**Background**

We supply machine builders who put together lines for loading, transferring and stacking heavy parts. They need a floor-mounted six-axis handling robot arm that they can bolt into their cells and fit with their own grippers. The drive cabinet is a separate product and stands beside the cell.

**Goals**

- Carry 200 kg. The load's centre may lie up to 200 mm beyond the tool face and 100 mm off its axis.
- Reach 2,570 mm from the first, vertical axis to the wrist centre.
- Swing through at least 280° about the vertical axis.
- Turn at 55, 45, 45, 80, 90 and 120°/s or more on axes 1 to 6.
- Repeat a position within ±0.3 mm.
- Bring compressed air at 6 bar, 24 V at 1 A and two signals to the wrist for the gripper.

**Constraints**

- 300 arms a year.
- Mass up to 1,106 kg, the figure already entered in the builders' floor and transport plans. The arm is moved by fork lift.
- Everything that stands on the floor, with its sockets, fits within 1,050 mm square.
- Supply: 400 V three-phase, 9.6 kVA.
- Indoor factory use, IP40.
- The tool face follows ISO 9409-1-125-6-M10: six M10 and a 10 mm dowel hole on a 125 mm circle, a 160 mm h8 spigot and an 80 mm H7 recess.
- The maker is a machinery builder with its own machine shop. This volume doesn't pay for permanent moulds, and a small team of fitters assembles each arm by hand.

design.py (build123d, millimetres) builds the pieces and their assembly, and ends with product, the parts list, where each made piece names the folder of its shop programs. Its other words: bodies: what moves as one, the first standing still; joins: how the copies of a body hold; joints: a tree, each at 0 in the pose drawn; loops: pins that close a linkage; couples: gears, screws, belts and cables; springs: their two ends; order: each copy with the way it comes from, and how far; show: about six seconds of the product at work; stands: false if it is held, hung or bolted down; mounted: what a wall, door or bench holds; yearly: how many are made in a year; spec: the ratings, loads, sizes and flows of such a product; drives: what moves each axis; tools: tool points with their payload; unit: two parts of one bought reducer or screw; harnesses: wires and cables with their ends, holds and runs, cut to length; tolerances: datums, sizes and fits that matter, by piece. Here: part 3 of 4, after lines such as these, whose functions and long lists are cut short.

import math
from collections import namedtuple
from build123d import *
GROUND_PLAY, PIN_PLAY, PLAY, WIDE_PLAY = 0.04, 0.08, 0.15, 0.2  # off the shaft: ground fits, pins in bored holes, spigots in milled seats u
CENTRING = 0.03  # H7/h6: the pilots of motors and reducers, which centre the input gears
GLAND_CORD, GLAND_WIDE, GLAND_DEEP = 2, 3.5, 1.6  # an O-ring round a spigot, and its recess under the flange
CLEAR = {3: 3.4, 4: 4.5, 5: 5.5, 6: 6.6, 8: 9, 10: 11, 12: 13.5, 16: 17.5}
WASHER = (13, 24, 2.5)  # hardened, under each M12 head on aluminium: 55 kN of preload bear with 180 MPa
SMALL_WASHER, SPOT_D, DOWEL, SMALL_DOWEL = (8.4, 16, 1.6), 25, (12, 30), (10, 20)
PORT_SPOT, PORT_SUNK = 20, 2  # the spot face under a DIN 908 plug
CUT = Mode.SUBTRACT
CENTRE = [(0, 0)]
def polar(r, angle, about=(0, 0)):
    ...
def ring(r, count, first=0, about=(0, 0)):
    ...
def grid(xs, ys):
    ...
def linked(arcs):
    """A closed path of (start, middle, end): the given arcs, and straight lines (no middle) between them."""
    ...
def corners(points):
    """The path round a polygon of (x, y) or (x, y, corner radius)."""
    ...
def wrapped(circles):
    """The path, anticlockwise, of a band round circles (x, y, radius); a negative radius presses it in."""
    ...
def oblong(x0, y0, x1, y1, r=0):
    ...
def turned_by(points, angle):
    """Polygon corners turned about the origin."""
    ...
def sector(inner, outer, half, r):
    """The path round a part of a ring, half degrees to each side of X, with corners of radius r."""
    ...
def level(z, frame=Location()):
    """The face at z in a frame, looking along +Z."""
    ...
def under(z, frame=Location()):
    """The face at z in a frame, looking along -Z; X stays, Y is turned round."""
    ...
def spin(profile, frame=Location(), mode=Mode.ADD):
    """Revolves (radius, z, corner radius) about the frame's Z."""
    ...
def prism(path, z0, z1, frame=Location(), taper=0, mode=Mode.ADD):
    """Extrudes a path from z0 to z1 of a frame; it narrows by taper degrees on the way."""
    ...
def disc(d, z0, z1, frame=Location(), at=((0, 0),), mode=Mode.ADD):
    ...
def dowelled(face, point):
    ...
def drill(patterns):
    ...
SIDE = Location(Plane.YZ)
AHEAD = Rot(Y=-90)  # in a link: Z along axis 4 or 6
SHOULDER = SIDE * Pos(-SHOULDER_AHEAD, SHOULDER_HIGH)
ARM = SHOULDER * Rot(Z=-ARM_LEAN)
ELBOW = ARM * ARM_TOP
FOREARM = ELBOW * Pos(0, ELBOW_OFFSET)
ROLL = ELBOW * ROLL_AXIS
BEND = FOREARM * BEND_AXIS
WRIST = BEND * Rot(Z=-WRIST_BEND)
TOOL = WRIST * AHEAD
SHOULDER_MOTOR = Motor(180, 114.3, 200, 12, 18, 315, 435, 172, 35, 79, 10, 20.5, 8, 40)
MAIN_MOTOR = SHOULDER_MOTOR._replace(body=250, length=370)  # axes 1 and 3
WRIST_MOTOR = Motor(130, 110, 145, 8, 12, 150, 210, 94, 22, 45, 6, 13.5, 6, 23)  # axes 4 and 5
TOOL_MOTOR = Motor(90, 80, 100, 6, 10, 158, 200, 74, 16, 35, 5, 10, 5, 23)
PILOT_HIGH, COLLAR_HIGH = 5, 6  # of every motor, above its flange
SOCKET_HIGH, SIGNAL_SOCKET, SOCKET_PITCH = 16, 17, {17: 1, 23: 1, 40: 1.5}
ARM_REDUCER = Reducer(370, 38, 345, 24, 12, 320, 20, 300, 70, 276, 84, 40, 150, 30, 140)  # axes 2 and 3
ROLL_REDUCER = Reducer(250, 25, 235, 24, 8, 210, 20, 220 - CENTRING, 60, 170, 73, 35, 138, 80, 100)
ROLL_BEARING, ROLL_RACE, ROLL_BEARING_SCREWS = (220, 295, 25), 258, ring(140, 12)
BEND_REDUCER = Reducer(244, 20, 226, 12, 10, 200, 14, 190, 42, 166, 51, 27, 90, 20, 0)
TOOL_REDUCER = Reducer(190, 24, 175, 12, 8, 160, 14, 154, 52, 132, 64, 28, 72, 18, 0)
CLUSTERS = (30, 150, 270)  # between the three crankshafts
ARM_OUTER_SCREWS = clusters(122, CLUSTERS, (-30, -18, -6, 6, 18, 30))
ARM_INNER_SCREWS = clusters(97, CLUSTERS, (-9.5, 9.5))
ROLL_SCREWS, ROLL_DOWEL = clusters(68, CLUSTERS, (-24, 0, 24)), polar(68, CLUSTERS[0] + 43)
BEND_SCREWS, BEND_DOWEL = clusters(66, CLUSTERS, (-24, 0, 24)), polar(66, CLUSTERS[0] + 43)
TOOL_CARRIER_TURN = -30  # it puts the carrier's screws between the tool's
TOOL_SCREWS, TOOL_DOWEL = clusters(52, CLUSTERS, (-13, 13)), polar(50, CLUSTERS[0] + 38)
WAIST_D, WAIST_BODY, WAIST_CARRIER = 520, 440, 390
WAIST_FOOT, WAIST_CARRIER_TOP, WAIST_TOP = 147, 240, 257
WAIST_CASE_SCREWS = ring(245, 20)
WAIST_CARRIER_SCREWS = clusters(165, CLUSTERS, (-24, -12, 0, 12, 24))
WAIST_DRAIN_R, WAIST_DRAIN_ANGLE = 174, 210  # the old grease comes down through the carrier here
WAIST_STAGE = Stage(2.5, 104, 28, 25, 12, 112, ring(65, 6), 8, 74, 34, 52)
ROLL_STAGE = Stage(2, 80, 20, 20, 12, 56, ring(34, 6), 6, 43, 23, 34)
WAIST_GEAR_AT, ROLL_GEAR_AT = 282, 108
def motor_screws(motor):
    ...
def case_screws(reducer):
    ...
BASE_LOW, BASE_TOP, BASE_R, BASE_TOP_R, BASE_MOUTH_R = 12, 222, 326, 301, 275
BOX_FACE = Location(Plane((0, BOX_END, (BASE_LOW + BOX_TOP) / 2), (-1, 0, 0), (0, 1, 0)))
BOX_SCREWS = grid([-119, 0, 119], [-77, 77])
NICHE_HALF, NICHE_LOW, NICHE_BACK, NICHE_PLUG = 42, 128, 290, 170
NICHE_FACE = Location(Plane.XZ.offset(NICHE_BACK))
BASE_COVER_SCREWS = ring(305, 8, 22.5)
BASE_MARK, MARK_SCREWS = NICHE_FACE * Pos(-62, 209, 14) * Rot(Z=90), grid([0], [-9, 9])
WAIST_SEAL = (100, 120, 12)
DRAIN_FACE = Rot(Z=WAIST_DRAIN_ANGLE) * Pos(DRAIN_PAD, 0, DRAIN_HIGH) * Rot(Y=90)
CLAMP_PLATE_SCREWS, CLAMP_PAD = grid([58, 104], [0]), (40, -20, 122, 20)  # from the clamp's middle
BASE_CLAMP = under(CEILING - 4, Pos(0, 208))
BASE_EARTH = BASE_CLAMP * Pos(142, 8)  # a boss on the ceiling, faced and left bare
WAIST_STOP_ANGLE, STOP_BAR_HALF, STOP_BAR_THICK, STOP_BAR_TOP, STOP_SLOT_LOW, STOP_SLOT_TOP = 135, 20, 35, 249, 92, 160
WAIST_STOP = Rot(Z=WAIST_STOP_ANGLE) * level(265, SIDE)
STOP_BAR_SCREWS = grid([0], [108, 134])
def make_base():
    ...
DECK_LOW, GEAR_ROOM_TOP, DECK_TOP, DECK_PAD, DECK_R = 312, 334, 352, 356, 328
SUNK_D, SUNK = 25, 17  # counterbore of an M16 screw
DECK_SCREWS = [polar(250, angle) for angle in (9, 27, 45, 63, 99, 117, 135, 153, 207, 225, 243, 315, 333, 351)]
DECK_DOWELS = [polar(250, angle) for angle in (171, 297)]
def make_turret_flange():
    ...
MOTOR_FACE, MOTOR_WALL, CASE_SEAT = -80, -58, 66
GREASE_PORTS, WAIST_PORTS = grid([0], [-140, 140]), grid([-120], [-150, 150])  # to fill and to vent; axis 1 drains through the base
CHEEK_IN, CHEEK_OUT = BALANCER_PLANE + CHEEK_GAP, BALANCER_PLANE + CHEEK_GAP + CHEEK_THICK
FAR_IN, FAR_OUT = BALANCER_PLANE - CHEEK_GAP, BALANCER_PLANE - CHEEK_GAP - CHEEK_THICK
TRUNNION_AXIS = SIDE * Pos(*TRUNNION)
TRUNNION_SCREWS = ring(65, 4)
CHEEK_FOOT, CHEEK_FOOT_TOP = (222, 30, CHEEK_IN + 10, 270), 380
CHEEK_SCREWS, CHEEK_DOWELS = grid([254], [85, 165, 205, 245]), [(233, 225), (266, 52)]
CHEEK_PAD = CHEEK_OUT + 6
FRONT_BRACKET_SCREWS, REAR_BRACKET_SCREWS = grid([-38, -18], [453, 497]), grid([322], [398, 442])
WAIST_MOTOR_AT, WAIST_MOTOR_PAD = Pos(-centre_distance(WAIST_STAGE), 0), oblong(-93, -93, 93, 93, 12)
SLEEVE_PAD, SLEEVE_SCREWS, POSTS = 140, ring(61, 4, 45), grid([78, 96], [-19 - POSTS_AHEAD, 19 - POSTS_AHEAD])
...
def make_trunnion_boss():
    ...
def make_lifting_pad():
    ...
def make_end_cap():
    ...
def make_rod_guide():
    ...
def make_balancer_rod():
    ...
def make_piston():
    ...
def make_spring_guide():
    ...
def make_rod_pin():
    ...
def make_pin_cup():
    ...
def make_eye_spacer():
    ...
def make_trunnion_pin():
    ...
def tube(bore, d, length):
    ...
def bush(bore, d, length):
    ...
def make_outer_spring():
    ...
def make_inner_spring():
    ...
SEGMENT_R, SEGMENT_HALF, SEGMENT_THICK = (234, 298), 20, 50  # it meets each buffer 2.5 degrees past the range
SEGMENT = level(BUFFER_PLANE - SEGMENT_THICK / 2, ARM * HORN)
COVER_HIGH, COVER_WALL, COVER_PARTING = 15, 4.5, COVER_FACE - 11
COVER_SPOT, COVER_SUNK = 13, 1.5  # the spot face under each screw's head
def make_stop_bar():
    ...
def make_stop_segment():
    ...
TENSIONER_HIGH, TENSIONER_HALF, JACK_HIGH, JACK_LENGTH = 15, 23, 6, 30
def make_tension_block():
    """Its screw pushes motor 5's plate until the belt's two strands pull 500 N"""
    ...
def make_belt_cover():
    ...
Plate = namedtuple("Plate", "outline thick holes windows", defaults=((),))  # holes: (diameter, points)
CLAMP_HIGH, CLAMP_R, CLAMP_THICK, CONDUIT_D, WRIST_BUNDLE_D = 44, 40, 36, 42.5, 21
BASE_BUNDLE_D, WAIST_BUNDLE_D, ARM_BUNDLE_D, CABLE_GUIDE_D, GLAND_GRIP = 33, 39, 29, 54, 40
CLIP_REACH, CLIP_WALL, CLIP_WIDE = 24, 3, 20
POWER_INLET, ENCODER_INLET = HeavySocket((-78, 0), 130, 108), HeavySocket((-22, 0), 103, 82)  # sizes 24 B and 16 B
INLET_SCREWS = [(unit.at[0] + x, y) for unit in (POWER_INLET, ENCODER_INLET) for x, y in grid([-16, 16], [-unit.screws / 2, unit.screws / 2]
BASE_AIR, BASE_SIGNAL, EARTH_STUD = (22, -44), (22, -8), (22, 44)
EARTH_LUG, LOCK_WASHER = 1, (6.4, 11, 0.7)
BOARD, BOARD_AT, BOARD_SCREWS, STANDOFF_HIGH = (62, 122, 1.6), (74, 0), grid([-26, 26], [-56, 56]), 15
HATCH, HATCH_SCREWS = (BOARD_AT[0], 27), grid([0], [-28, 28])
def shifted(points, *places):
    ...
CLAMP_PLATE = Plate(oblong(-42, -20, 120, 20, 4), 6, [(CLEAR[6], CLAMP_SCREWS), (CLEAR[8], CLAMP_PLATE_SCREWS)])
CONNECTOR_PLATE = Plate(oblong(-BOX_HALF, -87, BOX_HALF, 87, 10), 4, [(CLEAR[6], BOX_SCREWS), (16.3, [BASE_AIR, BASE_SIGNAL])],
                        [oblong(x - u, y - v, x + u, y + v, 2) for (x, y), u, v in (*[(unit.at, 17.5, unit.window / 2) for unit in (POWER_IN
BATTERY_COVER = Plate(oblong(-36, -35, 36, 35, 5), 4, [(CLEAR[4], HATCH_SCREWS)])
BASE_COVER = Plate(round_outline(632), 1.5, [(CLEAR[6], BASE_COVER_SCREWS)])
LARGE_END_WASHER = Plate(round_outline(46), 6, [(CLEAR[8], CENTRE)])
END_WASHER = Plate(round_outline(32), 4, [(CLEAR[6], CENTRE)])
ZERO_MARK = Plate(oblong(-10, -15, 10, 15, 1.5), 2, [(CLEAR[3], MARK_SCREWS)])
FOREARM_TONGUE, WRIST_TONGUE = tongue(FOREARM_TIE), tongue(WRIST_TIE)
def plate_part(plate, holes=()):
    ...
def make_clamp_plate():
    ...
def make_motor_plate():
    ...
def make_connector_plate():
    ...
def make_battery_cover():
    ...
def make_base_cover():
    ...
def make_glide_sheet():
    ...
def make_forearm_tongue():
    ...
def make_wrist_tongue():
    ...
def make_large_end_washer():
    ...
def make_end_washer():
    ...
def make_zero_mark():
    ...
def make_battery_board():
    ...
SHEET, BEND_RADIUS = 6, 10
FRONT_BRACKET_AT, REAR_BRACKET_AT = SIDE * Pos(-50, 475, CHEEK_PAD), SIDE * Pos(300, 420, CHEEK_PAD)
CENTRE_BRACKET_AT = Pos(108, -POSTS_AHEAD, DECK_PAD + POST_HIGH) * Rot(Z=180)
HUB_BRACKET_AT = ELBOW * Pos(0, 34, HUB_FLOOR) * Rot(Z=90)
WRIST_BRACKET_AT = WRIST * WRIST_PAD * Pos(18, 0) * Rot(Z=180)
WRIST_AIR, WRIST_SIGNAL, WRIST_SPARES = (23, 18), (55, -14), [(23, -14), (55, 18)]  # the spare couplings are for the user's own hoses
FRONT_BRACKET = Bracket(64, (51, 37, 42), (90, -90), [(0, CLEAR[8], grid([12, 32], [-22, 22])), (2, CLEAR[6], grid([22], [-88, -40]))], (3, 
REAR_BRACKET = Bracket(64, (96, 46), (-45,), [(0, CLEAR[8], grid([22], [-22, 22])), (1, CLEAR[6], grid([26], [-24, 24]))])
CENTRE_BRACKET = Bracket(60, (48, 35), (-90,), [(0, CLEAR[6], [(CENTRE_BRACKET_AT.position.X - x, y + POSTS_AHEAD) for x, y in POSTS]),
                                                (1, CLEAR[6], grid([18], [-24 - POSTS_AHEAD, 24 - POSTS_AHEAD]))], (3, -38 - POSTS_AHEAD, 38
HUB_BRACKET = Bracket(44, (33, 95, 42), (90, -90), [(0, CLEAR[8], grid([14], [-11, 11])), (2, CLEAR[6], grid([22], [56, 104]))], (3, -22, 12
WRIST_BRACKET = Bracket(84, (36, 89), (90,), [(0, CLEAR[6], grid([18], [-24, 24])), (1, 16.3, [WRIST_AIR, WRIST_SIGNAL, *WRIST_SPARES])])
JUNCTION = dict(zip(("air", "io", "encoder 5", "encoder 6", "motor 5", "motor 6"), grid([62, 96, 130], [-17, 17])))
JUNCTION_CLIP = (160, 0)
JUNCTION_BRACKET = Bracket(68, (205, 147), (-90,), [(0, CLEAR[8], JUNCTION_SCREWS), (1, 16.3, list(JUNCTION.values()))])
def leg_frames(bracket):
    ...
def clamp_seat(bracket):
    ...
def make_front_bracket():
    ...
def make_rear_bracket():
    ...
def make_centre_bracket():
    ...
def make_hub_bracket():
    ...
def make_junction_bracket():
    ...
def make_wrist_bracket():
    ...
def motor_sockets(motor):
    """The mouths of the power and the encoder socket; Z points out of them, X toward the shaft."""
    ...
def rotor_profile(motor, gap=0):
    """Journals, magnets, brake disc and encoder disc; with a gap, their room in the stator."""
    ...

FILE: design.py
def motor_stator(motor):
    half, flute = motor.frame / 2, motor.bolt_circle / math.sqrt(8) - motor.screw - 1
    with BuildPart() as stator:
        prism(oblong(-half, -half, half, half, motor.frame / 12), 0, -motor.body)
        for quarter in (Rot(Z=angle) for angle in range(0, 360, 90)):  # flutes for the screws, panels between the ribs
            prism(oblong(flute, flute, 2 * half, 2 * half, motor.screw), -motor.flange, -motor.body, quarter, mode=CUT)
            prism(oblong(0.955 * half, -0.38 * half, 2 * half, 0.38 * half, 2), -motor.flange - 12, -motor.body, quarter, mode=CUT)
        spin([(0, -motor.flange), (motor.cap / 2 - 1, -motor.flange), (motor.cap / 2 - 1, -motor.length, 5), (0, -motor.length)])
        if side := {SHOULDER_MOTOR: -1, MAIN_MOTOR: 1}.get(motor):  # duct of the brake's leads
            prism(oblong(side * flute, -half, side * 0.38 * half, -0.6 * half, 2), -motor.body, -motor.length)
        disc(motor.pilot - CENTRING, 0, PILOT_HIGH)
        for mouth, d in zip(motor_sockets(motor), (motor.socket, SIGNAL_SOCKET)):
            prism(oblong(-d / 2 - 3, -d / 2 - 3, d / 2 + 3, d / 2 + 3, 3), -12, motor.cap / 2 - half - SOCKET_HIGH - 8, mouth)
            disc(d, 0, -12, mouth)
        disc(CLEAR[motor.screw], 0, -motor.flange, at=motor_screws(motor), mode=CUT)
        spin(rotor_profile(motor, 0.5), mode=CUT)
    return stator.part


def keyed_end(motor, z0, frame=Location()):
    spin([(0, z0), *stepped(z0, (motor.shaft - 0.02, motor.shaft_length))[1:], (0, motor.shaft_length)], frame)
    prism(oblong(0, 0.01 - motor.key / 2, motor.key_top, motor.key / 2 - 0.01), z0 + 3, motor.shaft_length - 2, frame)
    disc(motor.end_screw, motor.shaft_length, motor.shaft_length - 3.5 * motor.end_screw, frame, mode=CUT)


def motor_rotor(motor):
    with BuildPart() as rotor:
        spin(rotor_profile(motor))
        keyed_end(motor, COLLAR_HIGH - 1)
    return rotor.part


PLUG_HIGH, PLUG_REACH = 46, {17: 40, 23: 40, 40: 56}


def angle_plug(thread):
    with BuildPart() as plug:
        disc(thread + 6, -10, 10)
        disc(thread, -10, 0, mode=CUT)
        spin([(0, 10), (thread / 2 + 1, 10), (thread / 2 + 1, PLUG_HIGH + thread / 2 + 2, thread / 3), (0, PLUG_HIGH + thread / 2 + 2)], Rot(Z=180))
        outlet = Pos(0, 0, PLUG_HIGH) * Rot(Y=90)
        disc(thread - 1, 0, PLUG_REACH[thread], outlet)
        prism(corners(ring(thread / 2 + 3, 6)), PLUG_REACH[thread] - 14, PLUG_REACH[thread] - 3, outlet)
    return plug.part


# ---------------------------------------------------------------- bought: cycloidal reducers
O_RING_CORD, O_RING_GROOVE = 3, (3.6, 2.4)
CARRIER_THREAD, WAIST_CARRIER_RING, WAIST_CASE_RING = 30, 368, 466


def o_ring_groove(d, face):
    wide, deep = O_RING_GROOVE
    spin([((d - wide) / 2, 0), ((d + wide) / 2, 0), ((d + wide) / 2, -deep), ((d - wide) / 2, -deep)], face, CUT)


def raceways(r, z0, z1, z2, z3):
    """Where case and carrier meet: a main bearing at each end (at axis 4 a thrust washer with end float), the ring of pins between them."""
    return [(r, z0), (r, z1 - 8), (r - 8, z1), (r - 8, z2), (r, z2 + 8), (r, z3)]


def reducer_case(unit):
    spigot, groove = (unit.spigot - CENTRING) / 2, -unit.spigot_length / 2
    wide, deep = O_RING_GROOVE
    with BuildPart() as case:
        spin([*raceways((unit.carrier - WIDE_PLAY) / 2 + 0.07, -unit.spigot_length, 2, unit.flange + 2, unit.nose_end), (unit.nose / 2 - 1, unit.nose_end), (unit.nose / 2, unit.nose_end - 1),
              (unit.nose / 2, unit.flange), (unit.d / 2, unit.flange), (unit.d / 2, 0), (spigot, 0), (spigot, groove + wide / 2), (spigot - deep, groove + wide / 2),
              (spigot - deep, groove - wide / 2), (spigot, groove - wide / 2), (spigot, 1 - unit.spigot_length), (spigot - 1, -unit.spigot_length)])
        disc(CLEAR[unit.screw], 0, unit.flange, at=case_screws(unit), mode=CUT)
    return case.part


def crank_gears(circle, sun, face, near, far):
    """Three spur gears on the crankshafts' ends."""
    cranks = ring(circle / 2, 3, 90)
    disc(circle / 6, face, far, at=cranks)
    disc(circle - sun - 1, near, far, at=cranks)


def reducer_carrier(unit, screws, bores, dowel=None):
    """screws: (thread, points); bores: (diameter, from, to)."""
    r, middle = (unit.carrier - WIDE_PLAY) / 2, unit.flange / 2 + 2
    with BuildPart() as carrier:
        spin([(0, -unit.spigot_length), *raceways(r, -unit.spigot_length, 2, unit.flange + 2, unit.output - 1), (r - 1, unit.output), (0, unit.output)])
        spin([(0.6 * r, middle - 0.5), (r, middle - 0.5), (r, middle + 0.5), (0.6 * r, middle + 0.5)], mode=CUT)  # between the two cycloid discs
        crank_gears(unit.crank_circle, unit.sun, -unit.spigot_length, -unit.spigot_length - 2, -unit.gears_end)
        for bore in bores:
            disc(*bore, mode=CUT)
        for m, points in screws:
            disc(m, unit.output, unit.output - CARRIER_THREAD, at=points, mode=CUT)
        if dowel:
            drill([dowelled(level(unit.output), dowel)])
        if unit.seal_ring:
            o_ring_groove(unit.seal_ring, level(unit.output))
    return carrier.part


ARM_CARRIER = [(12, ARM_OUTER_SCREWS), (16, ARM_INNER_SCREWS)], [(40, -ARM_REDUCER.spigot_length, ARM_REDUCER.output)]
ROLL_CARRIER = [(12, ROLL_SCREWS)], [(ROLL_REDUCER.sun + 0.1, -ROLL_REDUCER.spigot_length, 30), (92, 24.95, 40.05), (49, 0, ROLL_REDUCER.output)], ROLL_DOWEL
BEND_CARRIER = [(12, BEND_SCREWS)], [(28, -BEND_REDUCER.spigot_length, 30)], BEND_DOWEL
TOOL_CARRIER = [(12, TOOL_SCREWS)], [(26, -TOOL_REDUCER.spigot_length, 30)], TOOL_DOWEL


def make_waist_case():
    with BuildPart() as case:
        spin([*raceways((WAIST_CARRIER - WIDE_PLAY) / 2 + 0.07, 160, 182, 218, WAIST_TOP), (WAIST_D / 2 - 1, WAIST_TOP), ((WAIST_D - WIDE_PLAY) / 2, WAIST_TOP - 1), ((WAIST_D - WIDE_PLAY) / 2, 225),
              (WAIST_BODY / 2, 225), (WAIST_BODY / 2, 160)])
        disc(16, 225, WAIST_TOP, at=WAIST_CASE_SCREWS, mode=CUT)
        o_ring_groove(WAIST_CASE_RING, level(WAIST_TOP))
    return case.part


def make_waist_carrier():
    r = (WAIST_CARRIER - WIDE_PLAY) / 2
    with BuildPart() as carrier:
        spin([(54, WAIST_FOOT), (r - 1, WAIST_FOOT), *raceways(r, WAIST_FOOT + 1, 182, 218, WAIST_CARRIER_TOP), (75.05, WAIST_CARRIER_TOP), (75.05, 185.05), (82, 185.05), (82, 169.95), (54, 169.95)])
        crank_gears(256, 150, WAIST_CARRIER_TOP, WAIST_CARRIER_TOP + 2, WAIST_TOP - 1)
        disc(CLEAR[16], WAIST_FOOT, WAIST_CARRIER_TOP, at=WAIST_CARRIER_SCREWS, mode=CUT)
        disc(12, WAIST_FOOT, WAIST_CARRIER_TOP, at=[polar(WAIST_DRAIN_R, WAIST_DRAIN_ANGLE)], mode=CUT)
        o_ring_groove(WAIST_CARRIER_RING, under(WAIST_FOOT))
    return carrier.part

def centre_shaft(stage, d, bore, length, collar):
    """The hollow input of a reducer, on its own bearings; the centre gear lies on z = 0."""
    with BuildPart() as shaft:
        turn(Turned(stepped(-length, (collar, 15 - length), (d, 0), (stage.bore - GROUND_PLAY, 6)), [(bore / 2, -length), (bore / 2, 6)]))
        disc(stage.screw, 0, -20, at=stage.screws, mode=CUT)
    return shaft.part


def input_gear(motor, unit, length):
    """Keyed on the motor's shaft, in the motor's frame."""
    with BuildPart() as gear:
        turn(Turned(stepped(COLLAR_HIGH, (1.6 * motor.shaft + 2, motor.shaft_length + 9), (unit.sun, length)),
                    stepped(COLLAR_HIGH, (motor.shaft, motor.shaft_length + 1), (CLEAR[motor.end_screw], length), bore=True)))
        keyway(motor, 0, motor.shaft_length)
    return gear.part


ARM_INPUT_LENGTH = CASE_SEAT - MOTOR_FACE - ARM_REDUCER.spigot_length - 2
TOOL_INPUT_LENGTH = TOOL_SEAT - TOOL_MOTOR_FACE - TOOL_REDUCER.spigot_length - 2


INPUT_END = WRIST_MOTOR._replace(shaft=19, key_top=12)  # DIN 6885 key 6 x 6
INPUT_HUB = BELT_FLOOR - INPUT_BEARINGS_AT[0] + END_FLOAT


def make_bend_input():
    """In a frame like the motor's: z = 0 on the belt room's floor."""
    with BuildPart() as shaft:
        turn(Turned(stepped(-29, (BEND_REDUCER.sun, -6), (INPUT_BEARING[0] + 0.01, INPUT_HUB))))  # 25 k5
        r = INPUT_SEAL[0] / 2
        spin([(0, -17), (r - 1.5, -17), (r, -13.5), (r, -6), (0, -6)])  # the seal goes on last, its back first, over this lead-in (ISO 6194)
        keyed_end(INPUT_END, INPUT_HUB - 2)
    return shaft.part


# ---------------------------------------------------------------- bought: belt drive HTD 5M
BELT_LAND, BELT_BACK, BELT_TOOTH, PULLEY_FACE, PULLEY_END = 0.57, 1.17, 1.9, (10, 40), 46
PULLEY_R = {teeth: teeth * BELT_PITCH / (2 * math.pi) for teeth in (MOTOR_PULLEY, INPUT_PULLEY)}


def pulley(teeth, hub_end, shaft_end, bell=0):
    """bell: the recess by which it reaches over its bearings."""
    r, (z0, z1) = PULLEY_R[teeth] - BELT_LAND, PULLEY_FACE
    mouth = math.degrees(1.75 / r)
    grooves = [(polar(r, a - mouth), polar(r - 2.15, a), polar(r, a + mouth)) for a in (360 * k / teeth for k in range(teeth))]
    with BuildPart() as part:
        prism(linked(grooves), z0 + 1.5, z1 - 1.5)
        for z in (z0, z1 - 1.5):
            disc(2 * r + 8, z, z + 1.5)
        if bell:
            disc(bell, z0, hub_end + 3, mode=CUT)
        disc(30, hub_end, z1)
        disc(44, z1, PULLEY_END)
        disc(shaft_end.shaft, 0, PULLEY_END, mode=CUT)
        keyway(shaft_end, 0, PULLEY_END)
    return part.part


def make_belt():
    """Round the input pulley at the origin and the motor's on X; the teeth that lie in the pulleys are left out"""
    large, small = PULLEY_R[INPUT_PULLEY], PULLEY_R[MOTOR_PULLEY]
    lean = math.degrees(math.asin((large - small) / BELT_CENTRES))
    with BuildPart() as belt:
        for out, mode in ((BELT_BACK, Mode.ADD), (-BELT_LAND, CUT)):
            prism(wrapped([(0, 0, large + out), (BELT_CENTRES, 0, small + out)]), -BELT_WIDE / 2, BELT_WIDE / 2, mode=mode)
        with Locations(*[Rot(Z=-side * lean) * Pos(k * BELT_PITCH, side * (large - BELT_LAND - BELT_TOOTH / 2 + 0.1)) for side in (-1, 1) for k in range(4, 46)]):
            Box(2.6, BELT_TOOTH, BELT_WIDE)
    return belt.part


# ---------------------------------------------------------------- bought: standard parts
HEADS = {3: (5.5, 2.5), 4: (7, 3), 5: (8.5, 4), 6: (10, 5), 8: (13, 6), 10: (16, 8), 12: (18, 10), 16: (24, 14)}  # ISO 4762: across, key


def screw(size):
    kind, (m, length) = size.split()[0], map(int, size.split()[-1][1:].split("x"))
    across, key = HEADS[m]
    if kind == "Screw":
        head = [(m / 2, 0), (across / 2, 0), (across / 2, 0.9 * m), (0.44 * across, m)]
    elif kind == "Button":
        head, key = [(m / 2, 0), (0.875 * m, 0), (0.875 * m, 0.08 * m), (0.7 * m, 0.35 * m), (0.42 * m, 0.55 * m)], 2 * m / 3
    else:
        head, key = [(m / 2, -0.62 * m), (1.12 * m, 0)], 2 * m / 3
    top = head[-1][1]
    with BuildPart() as part:
        spin([(0, -length), (m / 2 - 0.4, -length), (m / 2, 0.4 - length), *head, (0, top)])
        prism(corners(ring(key / math.sqrt(3), 6)), top, top - (0.55 if kind == "Screw" else 0.35) * m, mode=CUT)
    return part.part


def nut(thread, across, high):
    with BuildPart() as part:
        prism(corners(ring(across / math.sqrt(3), 6)), 0, high)
        disc(thread, 0, high, mode=CUT)
    return part.part


def bearing_ring(size, outer):
    bore, d, wide = size
    r = bore / 2 + (d - bore) / 6 + 0.03 * outer
    race = [(r, 0), (r, 0.2 * wide), (r + (d - bore) / 6, 0.4 * wide), (r + (d - bore) / 6, 0.6 * wide), (r, 0.8 * wide), (r, wide)]
    with BuildPart() as part:
        spin([*race, *[((d if outer else bore) / 2, z) for z in (wide, 0)]])
    return part.part


def roll_bearing_ring(outer):
    bore, d, wide = ROLL_BEARING
    r = ROLL_RACE / 2 - 2.5 + 0.03 * outer
    with BuildPart() as part:
        spin([(r, 0), (r, wide / 2 - 5), (r + 5, wide / 2), (r, wide / 2 + 5), (r, wide), *stepped(0, (d - CENTRING if outer else bore, wide), bore=not outer)[::-1]])
        disc(8 if outer else CLEAR[8], 0, wide, at=ROLL_BEARING_SCREWS if outer else case_screws(ROLL_REDUCER), mode=CUT)
    return part.part


def shaft_seal(shaft, d, wide):
    """DIN 3760 A; the grease lies at +z."""
    r, out = shaft / 2, d / 2 + 0.15
    with BuildPart() as part:
        spin([(r + 1.5, 0), (out, 0), (out, wide), (out - 1.8, wide), (out - 1.8, 0.3 * wide), (r + 2.6, 0.3 * wide), (r + 2.6, 0.95 * wide), (r + 1.5, 0.95 * wide), (r - 0.35, 0.72 * wide)])
    return part.part


def o_ring(middle, cord=O_RING_CORD):
    with BuildPart() as part:
        Torus(middle / 2, cord / 2)
    return part.part


def make_circlip():
    with BuildPart() as clip:
        prism(sector(36.5, CIRCLIP_GROOVE / 2, 164, 1), 0, CIRCLIP_THICK)
        disc(3, 0, CIRCLIP_THICK, at=[polar(38.7, side * 159) for side in (-1, 1)], mode=CUT)
    return clip.part


def dowel(d, length):
    return turned_part(Turned(stepped(0, (d + 0.012, length), edge=d / 10)))  # m6


def set_screw(m, length):
    with BuildPart() as part:
        turn(Turned(stepped(-length, (m, 0), edge=m / 8)))
        prism(corners(ring(0.29 * m, 6)), 0, -m / 2, mode=CUT)
    return part.part


def make_grease_plug():
    with BuildPart() as plug:
        turn(Turned(stepped(-8, (10, 0), (14, 3))))
        prism(corners(ring(2.9, 6)), 3, -2, mode=CUT)
    return plug.part


def make_grease_nipple():
    with BuildPart() as nipple:
        spin([(0, -5.5), (2.4, -5.5), (3, -4.9), (3, 3), (2.45, 4.4), (2.45, 5.8), (3.25, 6.8), (3.25, 7.9), (1.6, 10.5), (0, 10.5)])
        prism(corners(ring(7 / math.sqrt(3), 6)), 0, 3)
    return nipple.part


def make_shoulder_buffer():
    with BuildPart() as buffer:
        spin([(5.5, 0), (BUFFER_D / 2, 0), (BUFFER_D / 2 - 1, BUFFER_HIGH, 4), (9.5, BUFFER_HIGH), (9.5, BUFFER_PLATE), (5.5, BUFFER_PLATE)])
    return buffer.part


def make_elbow_buffer():
    with BuildPart() as buffer:
        prism(oblong(-35, -22, 35, 22, 6), 0, BUFFER_HIGH)
        fillet(buffer.faces().sort_by(Axis.Z)[-1].edges(), 4)
        disc(CLEAR[6], 0, BUFFER_PLATE, at=ELBOW_BUFFER_SCREWS, mode=CUT)
        disc(12, BUFFER_PLATE, BUFFER_HIGH, at=ELBOW_BUFFER_SCREWS, mode=CUT)
    return buffer.part


def hinged_clamp(bore):
    across = Location(Plane.XZ)
    with BuildPart() as clamp:
        prism(wrapped([(2 - CLAMP_R, 2, 2), (CLAMP_R - 2, 2, 2), (0, CLAMP_HIGH, CLAMP_R)]), -CLAMP_THICK / 2, CLAMP_THICK / 2, across)
        disc(bore, -CLAMP_THICK, CLAMP_THICK, across, [(0, CLAMP_HIGH)], CUT)
        chamfer([e for f in clamp.faces().filter_by(Plane.XZ) for e in f.edges()], 1.5)
        prism(oblong(CLAMP_R - 4, CLAMP_HIGH - 5, CLAMP_R + 1, CLAMP_HIGH + 5), -CLAMP_THICK, CLAMP_THICK, Rot(Z=180) * across, mode=CUT)
        disc(6, 0, 16, at=CLAMP_SCREWS, mode=CUT)
    return clamp.part


def make_conduit_gland():
    """Its spigot lies in clamp 3, behind the conduit's end; its nut squeezes the insert onto the cables"""
    with BuildPart() as gland:
        turn(Turned(stepped(8, (CONDUIT_D, CLAMP_THICK / 2), (48, GLAND_GRIP + 10)), stepped(8, (ARM_BUNDLE_D, GLAND_GRIP + 10), edge=2, bore=True)))
        add(level(GLAND_GRIP - 10) * nut(46, 52, 16))
    return gland.part


CLIP_EYE = Pos(CLIP_REACH, 0, WRIST_BUNDLE_D / 2 + CLIP_WALL) * Rot(X=-90)


def make_lead_clip():
    with BuildPart() as clip:
        prism(corners([(-8, -CLIP_WIDE / 2, 6), (CLIP_REACH, -CLIP_WIDE / 2), (CLIP_REACH, CLIP_WIDE / 2), (-8, CLIP_WIDE / 2, 6)]), 0, CLIP_WALL)
        disc(WRIST_BUNDLE_D + 2 * CLIP_WALL - 1, -CLIP_WIDE / 2, CLIP_WIDE / 2, CLIP_EYE)
        disc(WRIST_BUNDLE_D, -CLIP_WIDE, CLIP_WIDE, CLIP_EYE, mode=CUT)
        disc(CLEAR[6], 0, CLIP_WALL, mode=CUT)
    return clip.part


def make_clamp_latch():
    with BuildPart() as latch:
        prism(oblong(-CLAMP_R - 1, -CLAMP_THICK / 2, 4 - CLAMP_R, CLAMP_THICK / 2, 1), CLAMP_HIGH - 5, CLAMP_HIGH + 5)
    return latch.part


def heavy_socket(unit):
    screws, window = unit.screws / 2, unit.window / 2
    with BuildPart() as socket:
        prism(oblong(-21.5, -screws - 5, 21.5, screws + 5, 4), 0, 4)
        prism(oblong(-21.5, -window - 5, 21.5, window + 5, 5), 4, 29)
        prism(oblong(-17, 1 - window, 17, window - 1, 3), -18, 0)
        prism(oblong(-17, -window, 17, window, 3), 14, 29, mode=CUT)
        disc(7, -26, 26, SIDE, grid([15 - window, window - 15], [18]))  # studs of the locking levers
        disc(CLEAR[4], 0, 4, at=grid([-16, 16], [-screws, screws]), mode=CUT)
    return socket.part


def bulkhead(nose, length, bore):
    """A coupling or socket with an M16 neck that a nut holds in a plate; its collar lies on z = 0."""
    with BuildPart() as part:
        turn(Turned(stepped(-22, (13, -12), (16, 0), (nose, length - 6), (nose - 3, length)), [(bore / 2, -22), (bore / 2, length)]))
        add(nut(nose - 1, 22, 6))
    return part.part


def make_standoff():
    with BuildPart() as part:
        prism(corners(ring(3.2, 6)), 0, STANDOFF_HIGH)
        disc(3, 0, -4)
        disc(3, 3, STANDOFF_HIGH, mode=CUT)
    return part.part


# ---------------------------------------------------------------- where things stand
MOTOR_AT = {
    1: under(DECK_PAD, WAIST_MOTOR_AT) * Rot(Z=180),
    2: level(MOTOR_FACE, SHOULDER) * Rot(Z=-90),
    3: level(MOTOR_FACE, ELBOW) * Rot(Z=-90),
    4: level(ROLL_MOTOR_FACE, ROLL * ROLL_MOTOR_AT) * Rot(Z=180),
    5: under(BELT_FLOOR, FOREARM * BEND_MOTOR_AT) * Rot(Z=-90),
    6: level(TOOL_MOTOR_FACE, TOOL) * Rot(Z=-90),
}
MOTORS = {1: MAIN_MOTOR, 2: SHOULDER_MOTOR, 3: MAIN_MOTOR, 4: WRIST_MOTOR, 5: WRIST_MOTOR, 6: TOOL_MOTOR}
ROTOR_AT = {**MOTOR_AT, 1: MOTOR_AT[1] * Rot(Z=180 / WAIST_STAGE.pinion), 4: MOTOR_AT[4] * Rot(Z=180 / ROLL_STAGE.pinion)}
PLUG_TURNS = {1: (-90, -90), 2: (0, 20), 3: (-90, -90), 4: (90, 90), 5: (135, -45), 6: (-90, -90)}  # from pointing at the shaft's end
PLUG_AT = {axis: [MOTOR_AT[axis] * mouth * Rot(Z=angle) for mouth, angle in zip(motor_sockets(motor), PLUG_TURNS[axis])] for axis, motor in MOTORS.items()}
CASE_AT = {2: level(CASE_SEAT, SHOULDER), 3: level(CASE_SEAT, ELBOW), 4: level(ROLL_SEAT, ROLL), 5: level(BEND_SEAT, BEND), 6: level(TOOL_SEAT, TOOL)}
REDUCERS = {2: ARM_REDUCER, 3: ARM_REDUCER, 4: ROLL_REDUCER, 5: BEND_REDUCER, 6: TOOL_REDUCER}
WAIST_GEAR, ROLL_GEAR, BEND_INPUT = level(WAIST_GEAR_AT), under(ROLL_GEAR_AT, ROLL * Rot(Z=ROLL_MOTOR_ANGLE)), under(BELT_FLOOR, BEND)
BARREL_HEAD = under(SQUARE_FACE, BALANCER)
TRUNNIONS = [level(CHEEK_OUT, TRUNNION_AXIS), under(FAR_OUT, TRUNNION_AXIS)]
PLATED_CLAMPS = {1: ARM * ARM_CLAMPS[0], 2: ARM * ARM_CLAMPS[1], 3: ELBOW * ELBOW_CLAMP, 4: FOREARM * FOREARM_CLAMP, 9: BASE_CLAMP, 11: BRIDGE_CLAMP}
BRACKET_CLAMPS = {n: place * clamp_seat(bracket) for n, (place, bracket) in
                  enumerate(((CENTRE_BRACKET_AT, CENTRE_BRACKET), (REAR_BRACKET_AT, REAR_BRACKET), (FRONT_BRACKET_AT, FRONT_BRACKET), (HUB_BRACKET_AT, HUB_BRACKET)), 5)}
CLAMPS = {**{n: level(CLAMP_PLATE.thick, place) for n, place in PLATED_CLAMPS.items()}, **BRACKET_CLAMPS, 10: FOREARM * TUBE_CLAMP}
CLAMP_BODIES = dict(enumerate(("arm", "arm", "elbow", "forearm", "turret", "turret", "turret", "arm", "base", "forearm", "turret"), 1))
CONDUIT_CLAMPS, CONDUIT_GLAND = (1, 2, 3, 4, 6, 7, 8), CLAMPS[3] * Pos(0, 0, CLAMP_HIGH) * Rot(X=-90)
CLIPS = {2: TURRET_CLIP, 3: level(SHEET, ELBOW * JUNCTION_PAD * Pos(*JUNCTION_CLIP)), 4: level(POST_HIGH, ELBOW * ROLL_POST)}  # by axis
BUFFERS = SHOULDER_BUFFERS + [ARM * face for face in ELBOW_BUFFERS]
SMALL_DOWELS = [level(z, frame) * Pos(*point) for z, frame, point in (
    (ROLL_OUTPUT, ROLL, ROLL_DOWEL), (RING_FACE, ROLL, ROOT_DOWEL), (BEND_OUTPUT, WRIST, BEND_DOWEL), (TOOL_OUTPUT, TOOL * Rot(Z=TOOL_CARRIER_TURN), TOOL_DOWEL))]
SPRING_ENDS = [level(SPRING_SEAT, BALANCER), under(PISTON_AT, ROD)]
JACK_SCREW = under(BELT_FLOOR, FOREARM * BEND_MOTOR_AT) * Pos(-MOTOR_PLATE[0] / 2 - JACK_LENGTH, 0, JACK_HIGH) * AHEAD
FOREARM_TONGUE_AT, WRIST_TONGUE_AT = FOREARM * FOREARM_PAD * Rot(Z=180), level(SHEET, WRIST * WRIST_PAD)
PLATE_OUTSIDE, PLATE_INSIDE = level(CONNECTOR_PLATE.thick, BOX_FACE), under(0, BOX_FACE)
BOARD_PLACE = PLATE_INSIDE * Pos(*BOARD_AT, STANDOFF_HIGH)
EARTH_SEAT = under(-EARTH_LUG, BOX_FACE * Pos(*EARTH_STUD))
LOCK_WASHERS = [EARTH_SEAT, level(EARTH_LUG, BASE_EARTH), *[under(BASE_LOW - BASE_COVER.thick) * Pos(*p) for p in BASE_COVER_SCREWS]]
WRIST_PANEL = WRIST_BRACKET_AT * leg_frames(WRIST_BRACKET)[1]
JUNCTION_PANEL = ELBOW * JUNCTION_PAD * leg_frames(JUNCTION_BRACKET)[1]
JUNCTION_AT = {name: under(0, JUNCTION_PANEL * Pos(*point)) for name, point in JUNCTION.items()}
SPARE_COUPLINGS = [under(0, WRIST_PANEL * Pos(*point)) for point in WRIST_SPARES]
AIR_COUPLINGS = [PLATE_OUTSIDE * Pos(*BASE_AIR), under(0, WRIST_PANEL * Pos(*WRIST_AIR)), JUNCTION_AT["air"], *SPARE_COUPLINGS]
TOOL_SOCKETS = [PLATE_OUTSIDE * Pos(*BASE_SIGNAL), under(0, WRIST_PANEL * Pos(*WRIST_SIGNAL)), JUNCTION_AT["io"]]
PANEL_NUTS = [under(-wall, place) for place, wall in zip(AIR_COUPLINGS[:2] + TOOL_SOCKETS[:2], (CONNECTOR_PLATE.thick, SHEET) * 2)] + [under(-SHEET, place) for place in (*JUNCTION_AT.values(), *SPARE_COUPLINGS)]
GREASE_PLUGS = [level(-PORT_SUNK, skin) for skin in (
    NICHE_FACE * Pos(0, NICHE_PLUG), *[under(MOTOR_FACE + 3, axis) * Pos(*p) for axis in (SHOULDER, ELBOW) for p in GREASE_PORTS],
    level(HUB_FLOOR + 3, ARM), level(HUB_FLOOR + 3, ELBOW), *[FOREARM * port for port in BEND_PORTS], *[WRIST * port for port in WRIST_PORTS],
    *[Pos(*p, DECK_TOP) for p in WAIST_PORTS], *[ELBOW * ROLL_BACK * Pos(*p) for p in ROLL_PORTS], DRAIN_FACE)]
SCREW_PLATE = Plate(sector(81, 135, 39, 5), 3, [(CLEAR[12], turned_by(ARM_OUTER_SCREWS[:6], -CLUSTERS[0])), (CLEAR[16], turned_by(ARM_INNER_SCREWS[:2], -CLUSTERS[0]))])


def make_screw_plate():
    return plate_part(SCREW_PLATE)


# Cap screws are of class 12.9; all screws are torqued, with thread-locking compound.
# what it holds: (screw, body, the face under the heads, points)
SCREWS = {
    "waist carrier": ("Screw M16x120", "base", level(WAIST_CARRIER_TOP), WAIST_CARRIER_SCREWS),
    "base cover": ("Button screw M6x10", "base", under(BASE_LOW - BASE_COVER.thick - LOCK_WASHER[2]), BASE_COVER_SCREWS),
    "connector plate": ("Screw M6x12", "base", PLATE_OUTSIDE, BOX_SCREWS),
    "sockets": ("Screw M4x8", "base", level(4, PLATE_OUTSIDE), INLET_SCREWS),
    "battery cover": ("Screw M4x8", "base", level(BATTERY_COVER.thick, PLATE_OUTSIDE), shifted(HATCH_SCREWS, HATCH)),
    "earth": ("Screw M6x12", "base", level(LOCK_WASHER[2], EARTH_SEAT), CENTRE),
    "base earth": ("Screw M6x12", "base", level(EARTH_LUG + LOCK_WASHER[2], BASE_EARTH), CENTRE),
    "board": ("Screw M3x6", "base", level(BOARD[2], BOARD_PLACE), BOARD_SCREWS),
    "waist case": ("Screw M16x65", "turret", level(DECK_LOW - SUNK), WAIST_CASE_SCREWS),
    "waist gear": ("Screw M8x25", "waist input", level(WAIST_STAGE.web, WAIST_GEAR), WAIST_STAGE.screws),
    "deck": ("Screw M16x50", "turret", level(DECK_TOP - SUNK), DECK_SCREWS),
    "waist sleeve": ("Button screw M6x16", "turret", level(DECK_PAD + 5), SLEEVE_SCREWS),
    "liner": ("Screw M4x8", "turret", level(LINER_TOP), LINER_SCREWS),
    "cheek": ("Screw M16x50", "turret", level(CHEEK_FOOT_TOP), CHEEK_SCREWS),
    **{f"motor {axis}": (size, body, under(-MOTORS[axis].flange, MOTOR_AT[axis]), motor_screws(MOTORS[axis])) for axis, size, body in (
        (1, "Screw M12x35", "turret"), (2, "Screw M12x35", "turret"), (3, "Screw M12x35", "elbow"), (4, "Screw M8x25", "elbow"), (5, "Screw M8x20", "forearm"), (6, "Screw M6x20", "wrist"))},
    **{f"shaft {axis}": (size, f"rotor {axis}", level(z, MOTOR_AT[axis]), CENTRE) for axis, size, z in (
        (1, "Screw M8x25", COLLAR_HIGH + WAIST_STAGE.pinion_length + LARGE_END_WASHER.thick), (2, "Screw M8x65", ARM_INPUT_LENGTH), (3, "Screw M8x65", ARM_INPUT_LENGTH),
        (4, "Screw M6x20", COLLAR_HIGH + ROLL_STAGE.pinion_length + END_WASHER.thick), (5, "Button screw M6x16", PULLEY_END + END_WASHER.thick), (6, "Screw M5x50", TOOL_INPUT_LENGTH))},
    **{f"case {axis}": (size, body, level(REDUCERS[axis].flange, CASE_AT[axis]), case_screws(REDUCERS[axis])) for axis, size, body in (
        (2, "Screw M12x55", "turret"), (3, "Screw M12x55", "elbow"), (5, "Screw M10x40", "forearm"), (6, "Screw M8x40", "wrist"))},
    **{f"{hub} {row}": (size, "arm", level(HUB_FLOOR + SCREW_PLATE.thick, frame), points) for hub, frame in (("shoulder", ARM), ("elbow", ELBOW))
       for row, size, points in (("outer", "Screw M12x55", ARM_OUTER_SCREWS), ("inner", "Screw M16x55", ARM_INNER_SCREWS))},
    "case 4": ("Screw M8x65", "elbow", level(BEARING_FACE, ROLL), case_screws(ROLL_REDUCER)),
    "roll bearing": ("Screw M8x65", "forearm", level(BEARING_SCREW_SEAT + SMALL_WASHER[2], ROLL), ROLL_BEARING_SCREWS),
    "stop bar": ("Screw M8x50", "base", level(STOP_BAR_THICK, WAIST_STOP), STOP_BAR_SCREWS),
    "stop segment": ("Button screw M6x25", "arm", level(SEGMENT_R[1] - HORN_TOP, ARM * HORN * HORN_TIP), SEGMENT_SCREWS),
    **{f"buffer {n}": ("Button screw M10x20", "turret", level(BUFFER_PLATE, BUFFERS[n - 1]), CENTRE) for n in (1, 2)},
    **{f"buffer {n}": ("Button screw M6x16", "arm", level(BUFFER_PLATE, BUFFERS[n - 1]), ELBOW_BUFFER_SCREWS) for n in (3, 4)},
    "roll gear": ("Screw M6x25", "roll input", level(ROLL_STAGE.web, ROLL_GEAR), ROLL_STAGE.screws),
    "roll ring": ("Screw M12x60", "forearm", level(RING_FACE + 5 + WASHER[2], ROLL), ROLL_SCREWS),
    "roll sleeve": ("Screw M5x16", "forearm", level(RING_FACE + 10, ROLL), ROLL_SLEEVE_SCREWS),
    "forearm": ("Screw M12x65", "forearm", level(ROOT_SEAT + WASHER[2], ROLL), ROOT_SCREWS),
    "clamp 10": ("Screw M6x35", "forearm", under(-TUBE_CLAMP_WALL, CLAMPS[10]), CLAMP_SCREWS),
    "input housing": ("Screw M6x16", "forearm", level(8, BEND_INPUT), INPUT_SCREWS),
    "input pulley": ("Button screw M6x16", "bend input", level(PULLEY_END + END_WASHER.thick, BEND_INPUT), CENTRE),
    "motor plate": ("Screw M8x25", "forearm", under(BELT_FLOOR - MOTOR_PLATE[2], FOREARM * BEND_MOTOR_AT), MOTOR_PLATE_SCREWS),
    "belt cover": ("Button screw M6x25", "forearm", under(COVER_FACE - COVER_HIGH + COVER_SUNK, FOREARM), COVER_SCREWS),
    "wrist body": ("Screw M12x40", "wrist", level(WRIST_FLOOR + WASHER[2], WRIST), BEND_SCREWS),
    "tool flange": ("Screw M12x40", "flange", level(TOOL_SCREW_SEAT, TOOL * Rot(Z=TOOL_CARRIER_TURN)), TOOL_SCREWS),
    "tool side": ("Button screw M6x10", "flange", TOOL * TOOL_PORT, CENTRE),
    "base mark": ("Screw M3x6", "base", level(ZERO_MARK.thick, BASE_MARK), MARK_SCREWS),

    "wrist mark": ("Screw M3x6", "wrist", level(ZERO_MARK.thick, WRIST * WRIST_MARK), MARK_SCREWS),
    "tool mark": ("Screw M3x6", "flange", level(ZERO_MARK.thick, TOOL * TOOL_MARK), MARK_SCREWS),
    "barrel head": ("Screw M10x40", "barrel", level(HEAD_THICK - HEAD_SUNK, BARREL_HEAD), HEAD_SCREWS),
    "rod guide": ("Screw M8x25", "barrel", level(HEAD_THICK + 12, BARREL_HEAD), GUIDE_SCREWS),
    "rod pin": ("Screw M8x20", "arm", level(LUG_FACE + 8, ARM * PIN_AXIS), PIN_SCREWS),
    "pin cup": ("Screw M12x140", "arm", level(LUG_FACE + PIN_SCREW_SEAT, ARM * PIN_AXIS), CENTRE),
    **{f"trunnion {n}": ("Screw M10x25", "turret", level(10, place), TRUNNION_SCREWS) for n, place in enumerate(TRUNNIONS, 1)},
    "centre bracket": ("Screw M6x70", "turret", level(DECK_PAD + POST_HIGH + SHEET), POSTS),
    "front bracket": ("Screw M8x16", "turret", level(CHEEK_PAD + SHEET, SIDE), FRONT_BRACKET_SCREWS),
    "rear bracket": ("Screw M8x16", "turret", level(CHEEK_PAD + SHEET, SIDE), REAR_BRACKET_SCREWS),
    "hub bracket": ("Screw M8x16", "arm", level(HUB_FLOOR + SHEET, ELBOW), HUB_BRACKET_SCREWS),
    "junction bracket": ("Screw M8x16", "elbow", level(SHEET, ELBOW * JUNCTION_PAD), JUNCTION_SCREWS),
    **{f"clip {axis}": (size, body, level(CLIP_WALL, CLIPS[axis]), CENTRE) for axis, size, body in ((2, "Screw M6x12", "turret"), (3, "Screw M6x12", "elbow"), (4, "Screw M6x70", "elbow"))},
    "wrist bracket": ("Screw M6x20", "wrist", level(WRIST_TONGUE.thick, WRIST_TONGUE_AT), PAD_SCREWS),
    "forearm tongue": ("Screw M6x16", "forearm", level(FOREARM_TONGUE.thick, FOREARM_TONGUE_AT), PAD_SCREWS),
    "tensioner": ("Screw M6x25", "forearm", level(TENSIONER_HIGH, FOREARM * TENSIONER), TENSIONER_SCREWS),
    **{f"plate {n}": ("Screw M8x16", CLAMP_BODIES[n], CLAMPS[n], CLAMP_PLATE_SCREWS) for n in PLATED_CLAMPS},
    **{f"clamp {n}": ("Sunk screw M6x20", CLAMP_BODIES[n], under(0, place), CLAMP_SCREWS) for n, place in PLATED_CLAMPS.items()},
    **{f"clamp {n}": ("Button screw M6x20", CLAMP_BODIES[n], under(-SHEET, place), CLAMP_SCREWS) for n, place in BRACKET_CLAMPS.items()},
}
SCREW_PLACES, SCREW_COPIES = {}, {}
for job, (size, _, face, points) in SCREWS.items():
    places = SCREW_PLACES.setdefault(size, [])
    SCREW_COPIES[job] = [f"{size}-{len(places) + n + 1}" for n in range(len(points))]
    places += [face * Pos(x, y) for x, y in points]
WASHER_PLACES, WASHER_COPIES = [], {}
for job in ("roll ring", "forearm", "wrist body"):
    _, _, face, points = SCREWS[job]
    WASHER_COPIES[job] = [f"Washer-{len(WASHER_PLACES) + n + 1}" for n in range(len(points))]
    WASHER_PLACES += [face * Pos(x, y, -WASHER[2]) for x, y in points]


def copies(piece, places):
    return [place * piece for place in places]


def screws(size):
    return copies(screw(size), SCREW_PLACES[size])


def spigot_rings(*axes):
    unit = REDUCERS[axes[0]]
    return copies(o_ring(unit.spigot - CENTRING / 2 - O_RING_GROOVE[1]), [level(-unit.spigot_length / 2, CASE_AT[axis]) for axis in axes])


def gland_rings(spigot, *flanges):
    """flanges: their faces, looking along the spigot."""
    return copies(o_ring(spigot + 2 * GLAND_WIDE - GLAND_CORD, GLAND_CORD), [level(GLAND_DEEP / 2, face) for face in flanges])


def face_rings(*axes):
    unit = REDUCERS[axes[0]]
    return copies(o_ring(unit.seal_ring), [level(unit.output - O_RING_GROOVE[1] / 2, CASE_AT[axis]) for axis in axes])


if __name__ == "__main__":
    assembly = Compound(children=[
        Location() * make_base(),  # Base-1
        level(BASE_LOW - BASE_COVER.thick) * make_base_cover(),  # Base cover-1
        level(BASE_LOW) * make_glide_sheet(),  # Glide sheet-1
        BOX_FACE * make_connector_plate(),  # Connector plate-1
        PLATE_OUTSIDE * Pos(*HATCH) * make_battery_cover(),  # Battery cover-1
        PLATE_OUTSIDE * Pos(*POWER_INLET.at) * heavy_socket(POWER_INLET),  # Power socket-1
        PLATE_OUTSIDE * Pos(*ENCODER_INLET.at) * heavy_socket(ENCODER_INLET),  # Encoder socket-1
        *copies(make_standoff(), [PLATE_INSIDE * Pos(*p) for p in shifted(BOARD_SCREWS, BOARD_AT)]),  # Standoff
        *copies(tube(*LOCK_WASHER), LOCK_WASHERS),  # Lock washer
        PLATE_OUTSIDE * Pos(*EARTH_STUD) * nut(6, 10, 5.2),  # Earth nut-1
        BOARD_PLACE * make_battery_board(),  # Battery board-1
        Location() * make_turret_flange(),  # Turret flange-1
        Location() * make_turret(),  # Turret-1
        Location() * make_cheek(),  # Cheek-1
        ARM * make_lower_arm(),  # Lower arm-1
        ELBOW * make_elbow_housing(),  # Elbow housing-1
        ROLL * make_roll_ring(),  # Roll ring-1
        FOREARM * make_forearm(),  # Forearm-1
        FOREARM * make_belt_cover(),  # Belt cover-1
        WRIST * make_wrist_body(),  # Wrist body-1
        TOOL * make_tool_flange(),  # Tool flange-1
        *copies(make_screw_plate(), [level(HUB_FLOOR, hub) * Rot(Z=angle) for hub in (ARM, ELBOW) for angle in CLUSTERS]),  # Screw plate
        *copies(dowel(*DOWEL), [Pos(*p, z - DOWEL[1] / 2) for z, points in ((DECK_LOW, DECK_DOWELS), (DECK_PAD, CHEEK_DOWELS)) for p in points]),  # Dowel
        *copies(dowel(*SMALL_DOWEL), [level(-SMALL_DOWEL[1] / 2, face) for face in SMALL_DOWELS]),  # Small dowel
        *copies(tube(*WASHER), WASHER_PLACES),  # Washer
        *copies(tube(*SMALL_WASHER), [ROLL * Pos(*p, BEARING_SCREW_SEAT) for p in ROLL_BEARING_SCREWS]),  # Small washer

        *copies(motor_stator(MAIN_MOTOR), [MOTOR_AT[1], MOTOR_AT[3]]),  # Main motor
        *copies(motor_rotor(MAIN_MOTOR), [ROTOR_AT[1], ROTOR_AT[3]]),  # Main rotor
        MOTOR_AT[2] * motor_stator(SHOULDER_MOTOR),  # Shoulder motor-1
        ROTOR_AT[2] * motor_rotor(SHOULDER_MOTOR),  # Shoulder rotor-1
        *copies(motor_stator(WRIST_MOTOR), [MOTOR_AT[4], MOTOR_AT[5]]),  # Wrist motor
        *copies(motor_rotor(WRIST_MOTOR), [ROTOR_AT[4], ROTOR_AT[5]]),  # Wrist rotor
        MOTOR_AT[6] * motor_stator(TOOL_MOTOR),  # Tool motor-1
        ROTOR_AT[6] * motor_rotor(TOOL_MOTOR),  # Tool rotor-1
        *copies(angle_plug(MAIN_MOTOR.socket), [PLUG_AT[axis][0] for axis in (1, 2, 3)]),  # Large power plug
        *copies(angle_plug(WRIST_MOTOR.socket), [PLUG_AT[axis][0] for axis in (4, 5, 6)]),  # Power plug
        *copies(angle_plug(SIGNAL_SOCKET), [signal for _, signal in PLUG_AT.values()]),  # Encoder plug

        Location() * make_waist_case(),  # Waist reducer case-1
        Location() * make_waist_carrier(),  # Waist reducer carrier-1
        WAIST_GEAR * centre_shaft(WAIST_STAGE, 150, 104, 112, 162),  # Waist reducer input-1
        WAIST_GEAR * make_waist_gear(),  # Waist gear-1
        ROTOR_AT[1] * make_waist_pinion(),  # Waist pinion-1
        level(COLLAR_HIGH + WAIST_STAGE.pinion_length, ROTOR_AT[1]) * make_large_end_washer(),  # Large end washer-1
        Location() * make_waist_sleeve(),  # Waist sleeve-1
        Location() * make_sleeve_liner(),  # Sleeve liner-1
        level(WAIST_FOOT - WAIST_SEAL[2]) * shaft_seal(*WAIST_SEAL),  # Waist seal-1
        *copies(reducer_case(ARM_REDUCER), [CASE_AT[2], CASE_AT[3]]),  # Arm reducer case
        *copies(reducer_carrier(ARM_REDUCER, *ARM_CARRIER), [level(CASE_SEAT, ARM), CASE_AT[3]]),  # Arm reducer carrier
        *copies(input_gear(MAIN_MOTOR, ARM_REDUCER, ARM_INPUT_LENGTH), [ROTOR_AT[2], ROTOR_AT[3]]),  # Arm reducer input
        CASE_AT[4] * reducer_case(ROLL_REDUCER),  # Roll reducer case-1
        CASE_AT[4] * reducer_carrier(ROLL_REDUCER, *ROLL_CARRIER),  # Roll reducer carrier-1
        ROLL_GEAR * centre_shaft(ROLL_STAGE, ROLL_REDUCER.sun, 49, 129, 90),  # Roll reducer input-1
        level(ROLL_REDUCER.flange, CASE_AT[4]) * roll_bearing_ring(False),  # Roll bearing inner-1
        level(ROLL_REDUCER.flange, CASE_AT[4]) * roll_bearing_ring(True),  # Roll bearing outer-1
        ROLL_GEAR * make_roll_gear(),  # Roll gear-1
        ROTOR_AT[4] * make_roll_pinion(),  # Roll pinion-1
        ROLL * make_roll_sleeve(),  # Roll sleeve-1
        level(ROLL_MOTOR_FACE + 1, ROLL) * shaft_seal(*ROLL_SEAL),  # Roll seal-1
        CASE_AT[5] * reducer_case(BEND_REDUCER),  # Bend reducer case-1
        level(BEND_SEAT, WRIST) * reducer_carrier(BEND_REDUCER, *BEND_CARRIER),  # Bend reducer carrier-1
        BEND_INPUT * make_bend_input(),  # Bend reducer input-1
        BEND * make_input_housing(),  # Input housing-1
        *copies(bearing_ring(INPUT_BEARING, True), [level(z, BEND) for z in INPUT_BEARINGS_AT]),  # Input bearing outer
        *copies(bearing_ring(INPUT_BEARING, False), [level(z, BEND) for z in INPUT_BEARINGS_AT]),  # Input bearing inner
        level(INPUT_SEAL_AT, BEND) * shaft_seal(*INPUT_SEAL),  # Input seal-1
        under(BELT_FLOOR, FOREARM * BEND_MOTOR_AT) * make_motor_plate(),  # Motor plate-1
        FOREARM * TENSIONER * make_tension_block(),  # Tension block-1
        JACK_SCREW * set_screw(6, JACK_LENGTH),  # Jack screw-1
        ROTOR_AT[5] * pulley(MOTOR_PULLEY, COLLAR_HIGH, WRIST_MOTOR),  # Motor pulley-1
        BEND_INPUT * pulley(INPUT_PULLEY, INPUT_HUB, INPUT_END, 110),  # Input pulley-1
        level(sum(PULLEY_FACE) / 2, BEND_INPUT) * make_belt(),  # Belt-1
        *copies(make_end_washer(), [level(COLLAR_HIGH + ROLL_STAGE.pinion_length, ROTOR_AT[4]), level(PULLEY_END, ROTOR_AT[5]), level(PULLEY_END, BEND_INPUT)]),  # End washer
        CASE_AT[6] * reducer_case(TOOL_REDUCER),  # Tool reducer case-1
        CASE_AT[6] * Rot(Z=TOOL_CARRIER_TURN) * reducer_carrier(TOOL_REDUCER, *TOOL_CARRIER),  # Tool reducer carrier-1
        ROTOR_AT[6] * input_gear(TOOL_MOTOR, TOOL_REDUCER, TOOL_INPUT_LENGTH),  # Tool reducer input-1
        level(WAIST_FOOT + O_RING_GROOVE[1] / 2) * o_ring(WAIST_CARRIER_RING),  # Waist carrier O-ring-1
        level(WAIST_TOP - O_RING_GROOVE[1] / 2) * o_ring(WAIST_CASE_RING),  # Waist case O-ring-1
        *spigot_rings(2, 3),  # Arm case O-ring
        *face_rings(2, 3),  # Arm carrier O-ring
        *spigot_rings(4),  # Roll case O-ring
        *face_rings(4),  # Roll carrier O-ring
        *spigot_rings(5),  # Bend case O-ring
        *spigot_rings(6),  # Tool case O-ring
        *gland_rings(MAIN_MOTOR.pilot, MOTOR_AT[1], MOTOR_AT[2], MOTOR_AT[3]),  # Main motor O-ring
        *gland_rings(WRIST_MOTOR.pilot, MOTOR_AT[4]),  # Roll motor O-ring
        *gland_rings(TOOL_MOTOR.pilot, MOTOR_AT[6]),  # Tool motor O-ring
        *gland_rings(WAIST_SEAL[0], under(DECK_PAD)),  # Waist sleeve O-ring
        *gland_rings(ROLL_SEAL[0], under(RING_FACE + 5, ROLL)),  # Roll sleeve O-ring
        *gland_rings(INPUT_SPIGOT, level(BELT_FLOOR, BEND)),  # Input housing O-ring
        *copies(make_grease_plug(), GREASE_PLUGS),  # Grease plug

        BALANCER * make_barrel(),  # Barrel-1
        level(SQUARE_FACE, BALANCER) * make_barrel_flange(),  # Barrel flange-1
        level(BARREL_REAR, BALANCER) * make_end_cap(),  # End cap-1
        *copies(make_trunnion_boss(), [BALANCER * side for side in BOSS_SIDES]),  # Trunnion boss
        level(-SADDLE_LONG / 2, BALANCER) * make_lifting_pad(),  # Lifting pad-1
        *copies(bush(*TRUNNION_BUSH), [level(BOSS_OUT - TRUNNION_BUSH[2], BALANCER * side) for side in BOSS_SIDES]),  # Trunnion bush
        *copies(make_trunnion_pin(), TRUNNIONS),  # Trunnion pin
        BARREL_HEAD * make_barrel_head(),  # Barrel head-1
        level(HEAD_THICK, BARREL_HEAD) * make_rod_guide(),  # Rod guide-1
        level(HEAD_THICK - 22, BARREL_HEAD) * bush(*ROD_BUSH),  # Rod bush-1
        level(SPRING_SEAT, BALANCER) * make_outer_spring(),  # Outer spring-1
        level(SPRING_SEAT + GUIDE_COLLAR, BALANCER) * make_inner_spring(),  # Inner spring-1
        *copies(make_spring_guide(), SPRING_ENDS),  # Spring guide
        ROD * make_balancer_rod(),  # Balancer rod-1
        level(PISTON_AT, ROD) * make_piston(),  # Piston-1
        level(PISTON_AT + NUT_SEAT, ROD) * nut(ROD_THREAD, 36, 24),  # Piston nut-1
        level(PISTON_AT + GUIDE_RING_AT, ROD) * tube(*GUIDE_RING),  # Guide ring-1
        EYE * make_rod_eye(),  # Rod eye-1
        EYE * Pos(SET_SCREW_AT, 0, ROD_THREAD / 2 + SET_SCREW_LENGTH) * set_screw(8, SET_SCREW_LENGTH),  # Set screw-1
        level(-PIN_BEARING[2] / 2, EYE) * bearing_ring(PIN_BEARING, True),  # Eye bearing outer-1
        level(-PIN_BEARING[2] / 2, EYE) * bearing_ring(PIN_BEARING, False),  # Eye bearing inner-1
        level(PIN_BEARING[2] / 2, EYE) * make_circlip(),  # Circlip-1
        level(LUG_FACE, ARM * PIN_AXIS) * make_rod_pin(),  # Rod pin-1
        level(LUG_FACE, ARM * PIN_AXIS) * make_pin_cup(),  # Pin cup-1
        *copies(make_eye_spacer(), [EYE, under(0, EYE)]),  # Eye spacer
        EYE * EYE_NIPPLE * make_grease_nipple(),  # Grease nipple-1

        SEGMENT * make_stop_segment(),  # Stop segment-1
        *copies(make_shoulder_buffer(), BUFFERS[:2]),  # Shoulder buffer
        *copies(make_elbow_buffer(), BUFFERS[2:]),  # Elbow buffer
        WAIST_STOP * make_stop_bar(),  # Stop bar-1
        *copies(make_zero_mark(), [WRIST * WRIST_MARK, TOOL * TOOL_MARK, BASE_MARK]),  # Zero mark
        *copies(make_post(), [*[Pos(*p, DECK_PAD) for p in POSTS], ELBOW * ROLL_POST]),  # Post
        CENTRE_BRACKET_AT * make_centre_bracket(),  # Centre bracket-1
        REAR_BRACKET_AT * make_rear_bracket(),  # Rear bracket-1
        FRONT_BRACKET_AT * make_front_bracket(),  # Front bracket-1
        HUB_BRACKET_AT * make_hub_bracket(),  # Hub bracket-1
        ELBOW * JUNCTION_PAD * make_junction_bracket(),  # Junction bracket-1
        WRIST_BRACKET_AT * make_wrist_bracket(),  # Wrist bracket-1
        FOREARM_TONGUE_AT * make_forearm_tongue(),  # Forearm tongue-1
        WRIST_TONGUE_AT * make_wrist_tongue(),  # Wrist tongue-1
        *copies(make_clamp_plate(), PLATED_CLAMPS.values()),  # Clamp plate
        *copies(hinged_clamp(CONDUIT_D), [CLAMPS[n] for n in CONDUIT_CLAMPS]),  # Conduit clamp
        *copies(make_clamp_latch(), [CLAMPS[n] for n in CONDUIT_CLAMPS]),  # Clamp latch
        CLAMPS[11] * hinged_clamp(WAIST_BUNDLE_D),  # Waist clamp-1
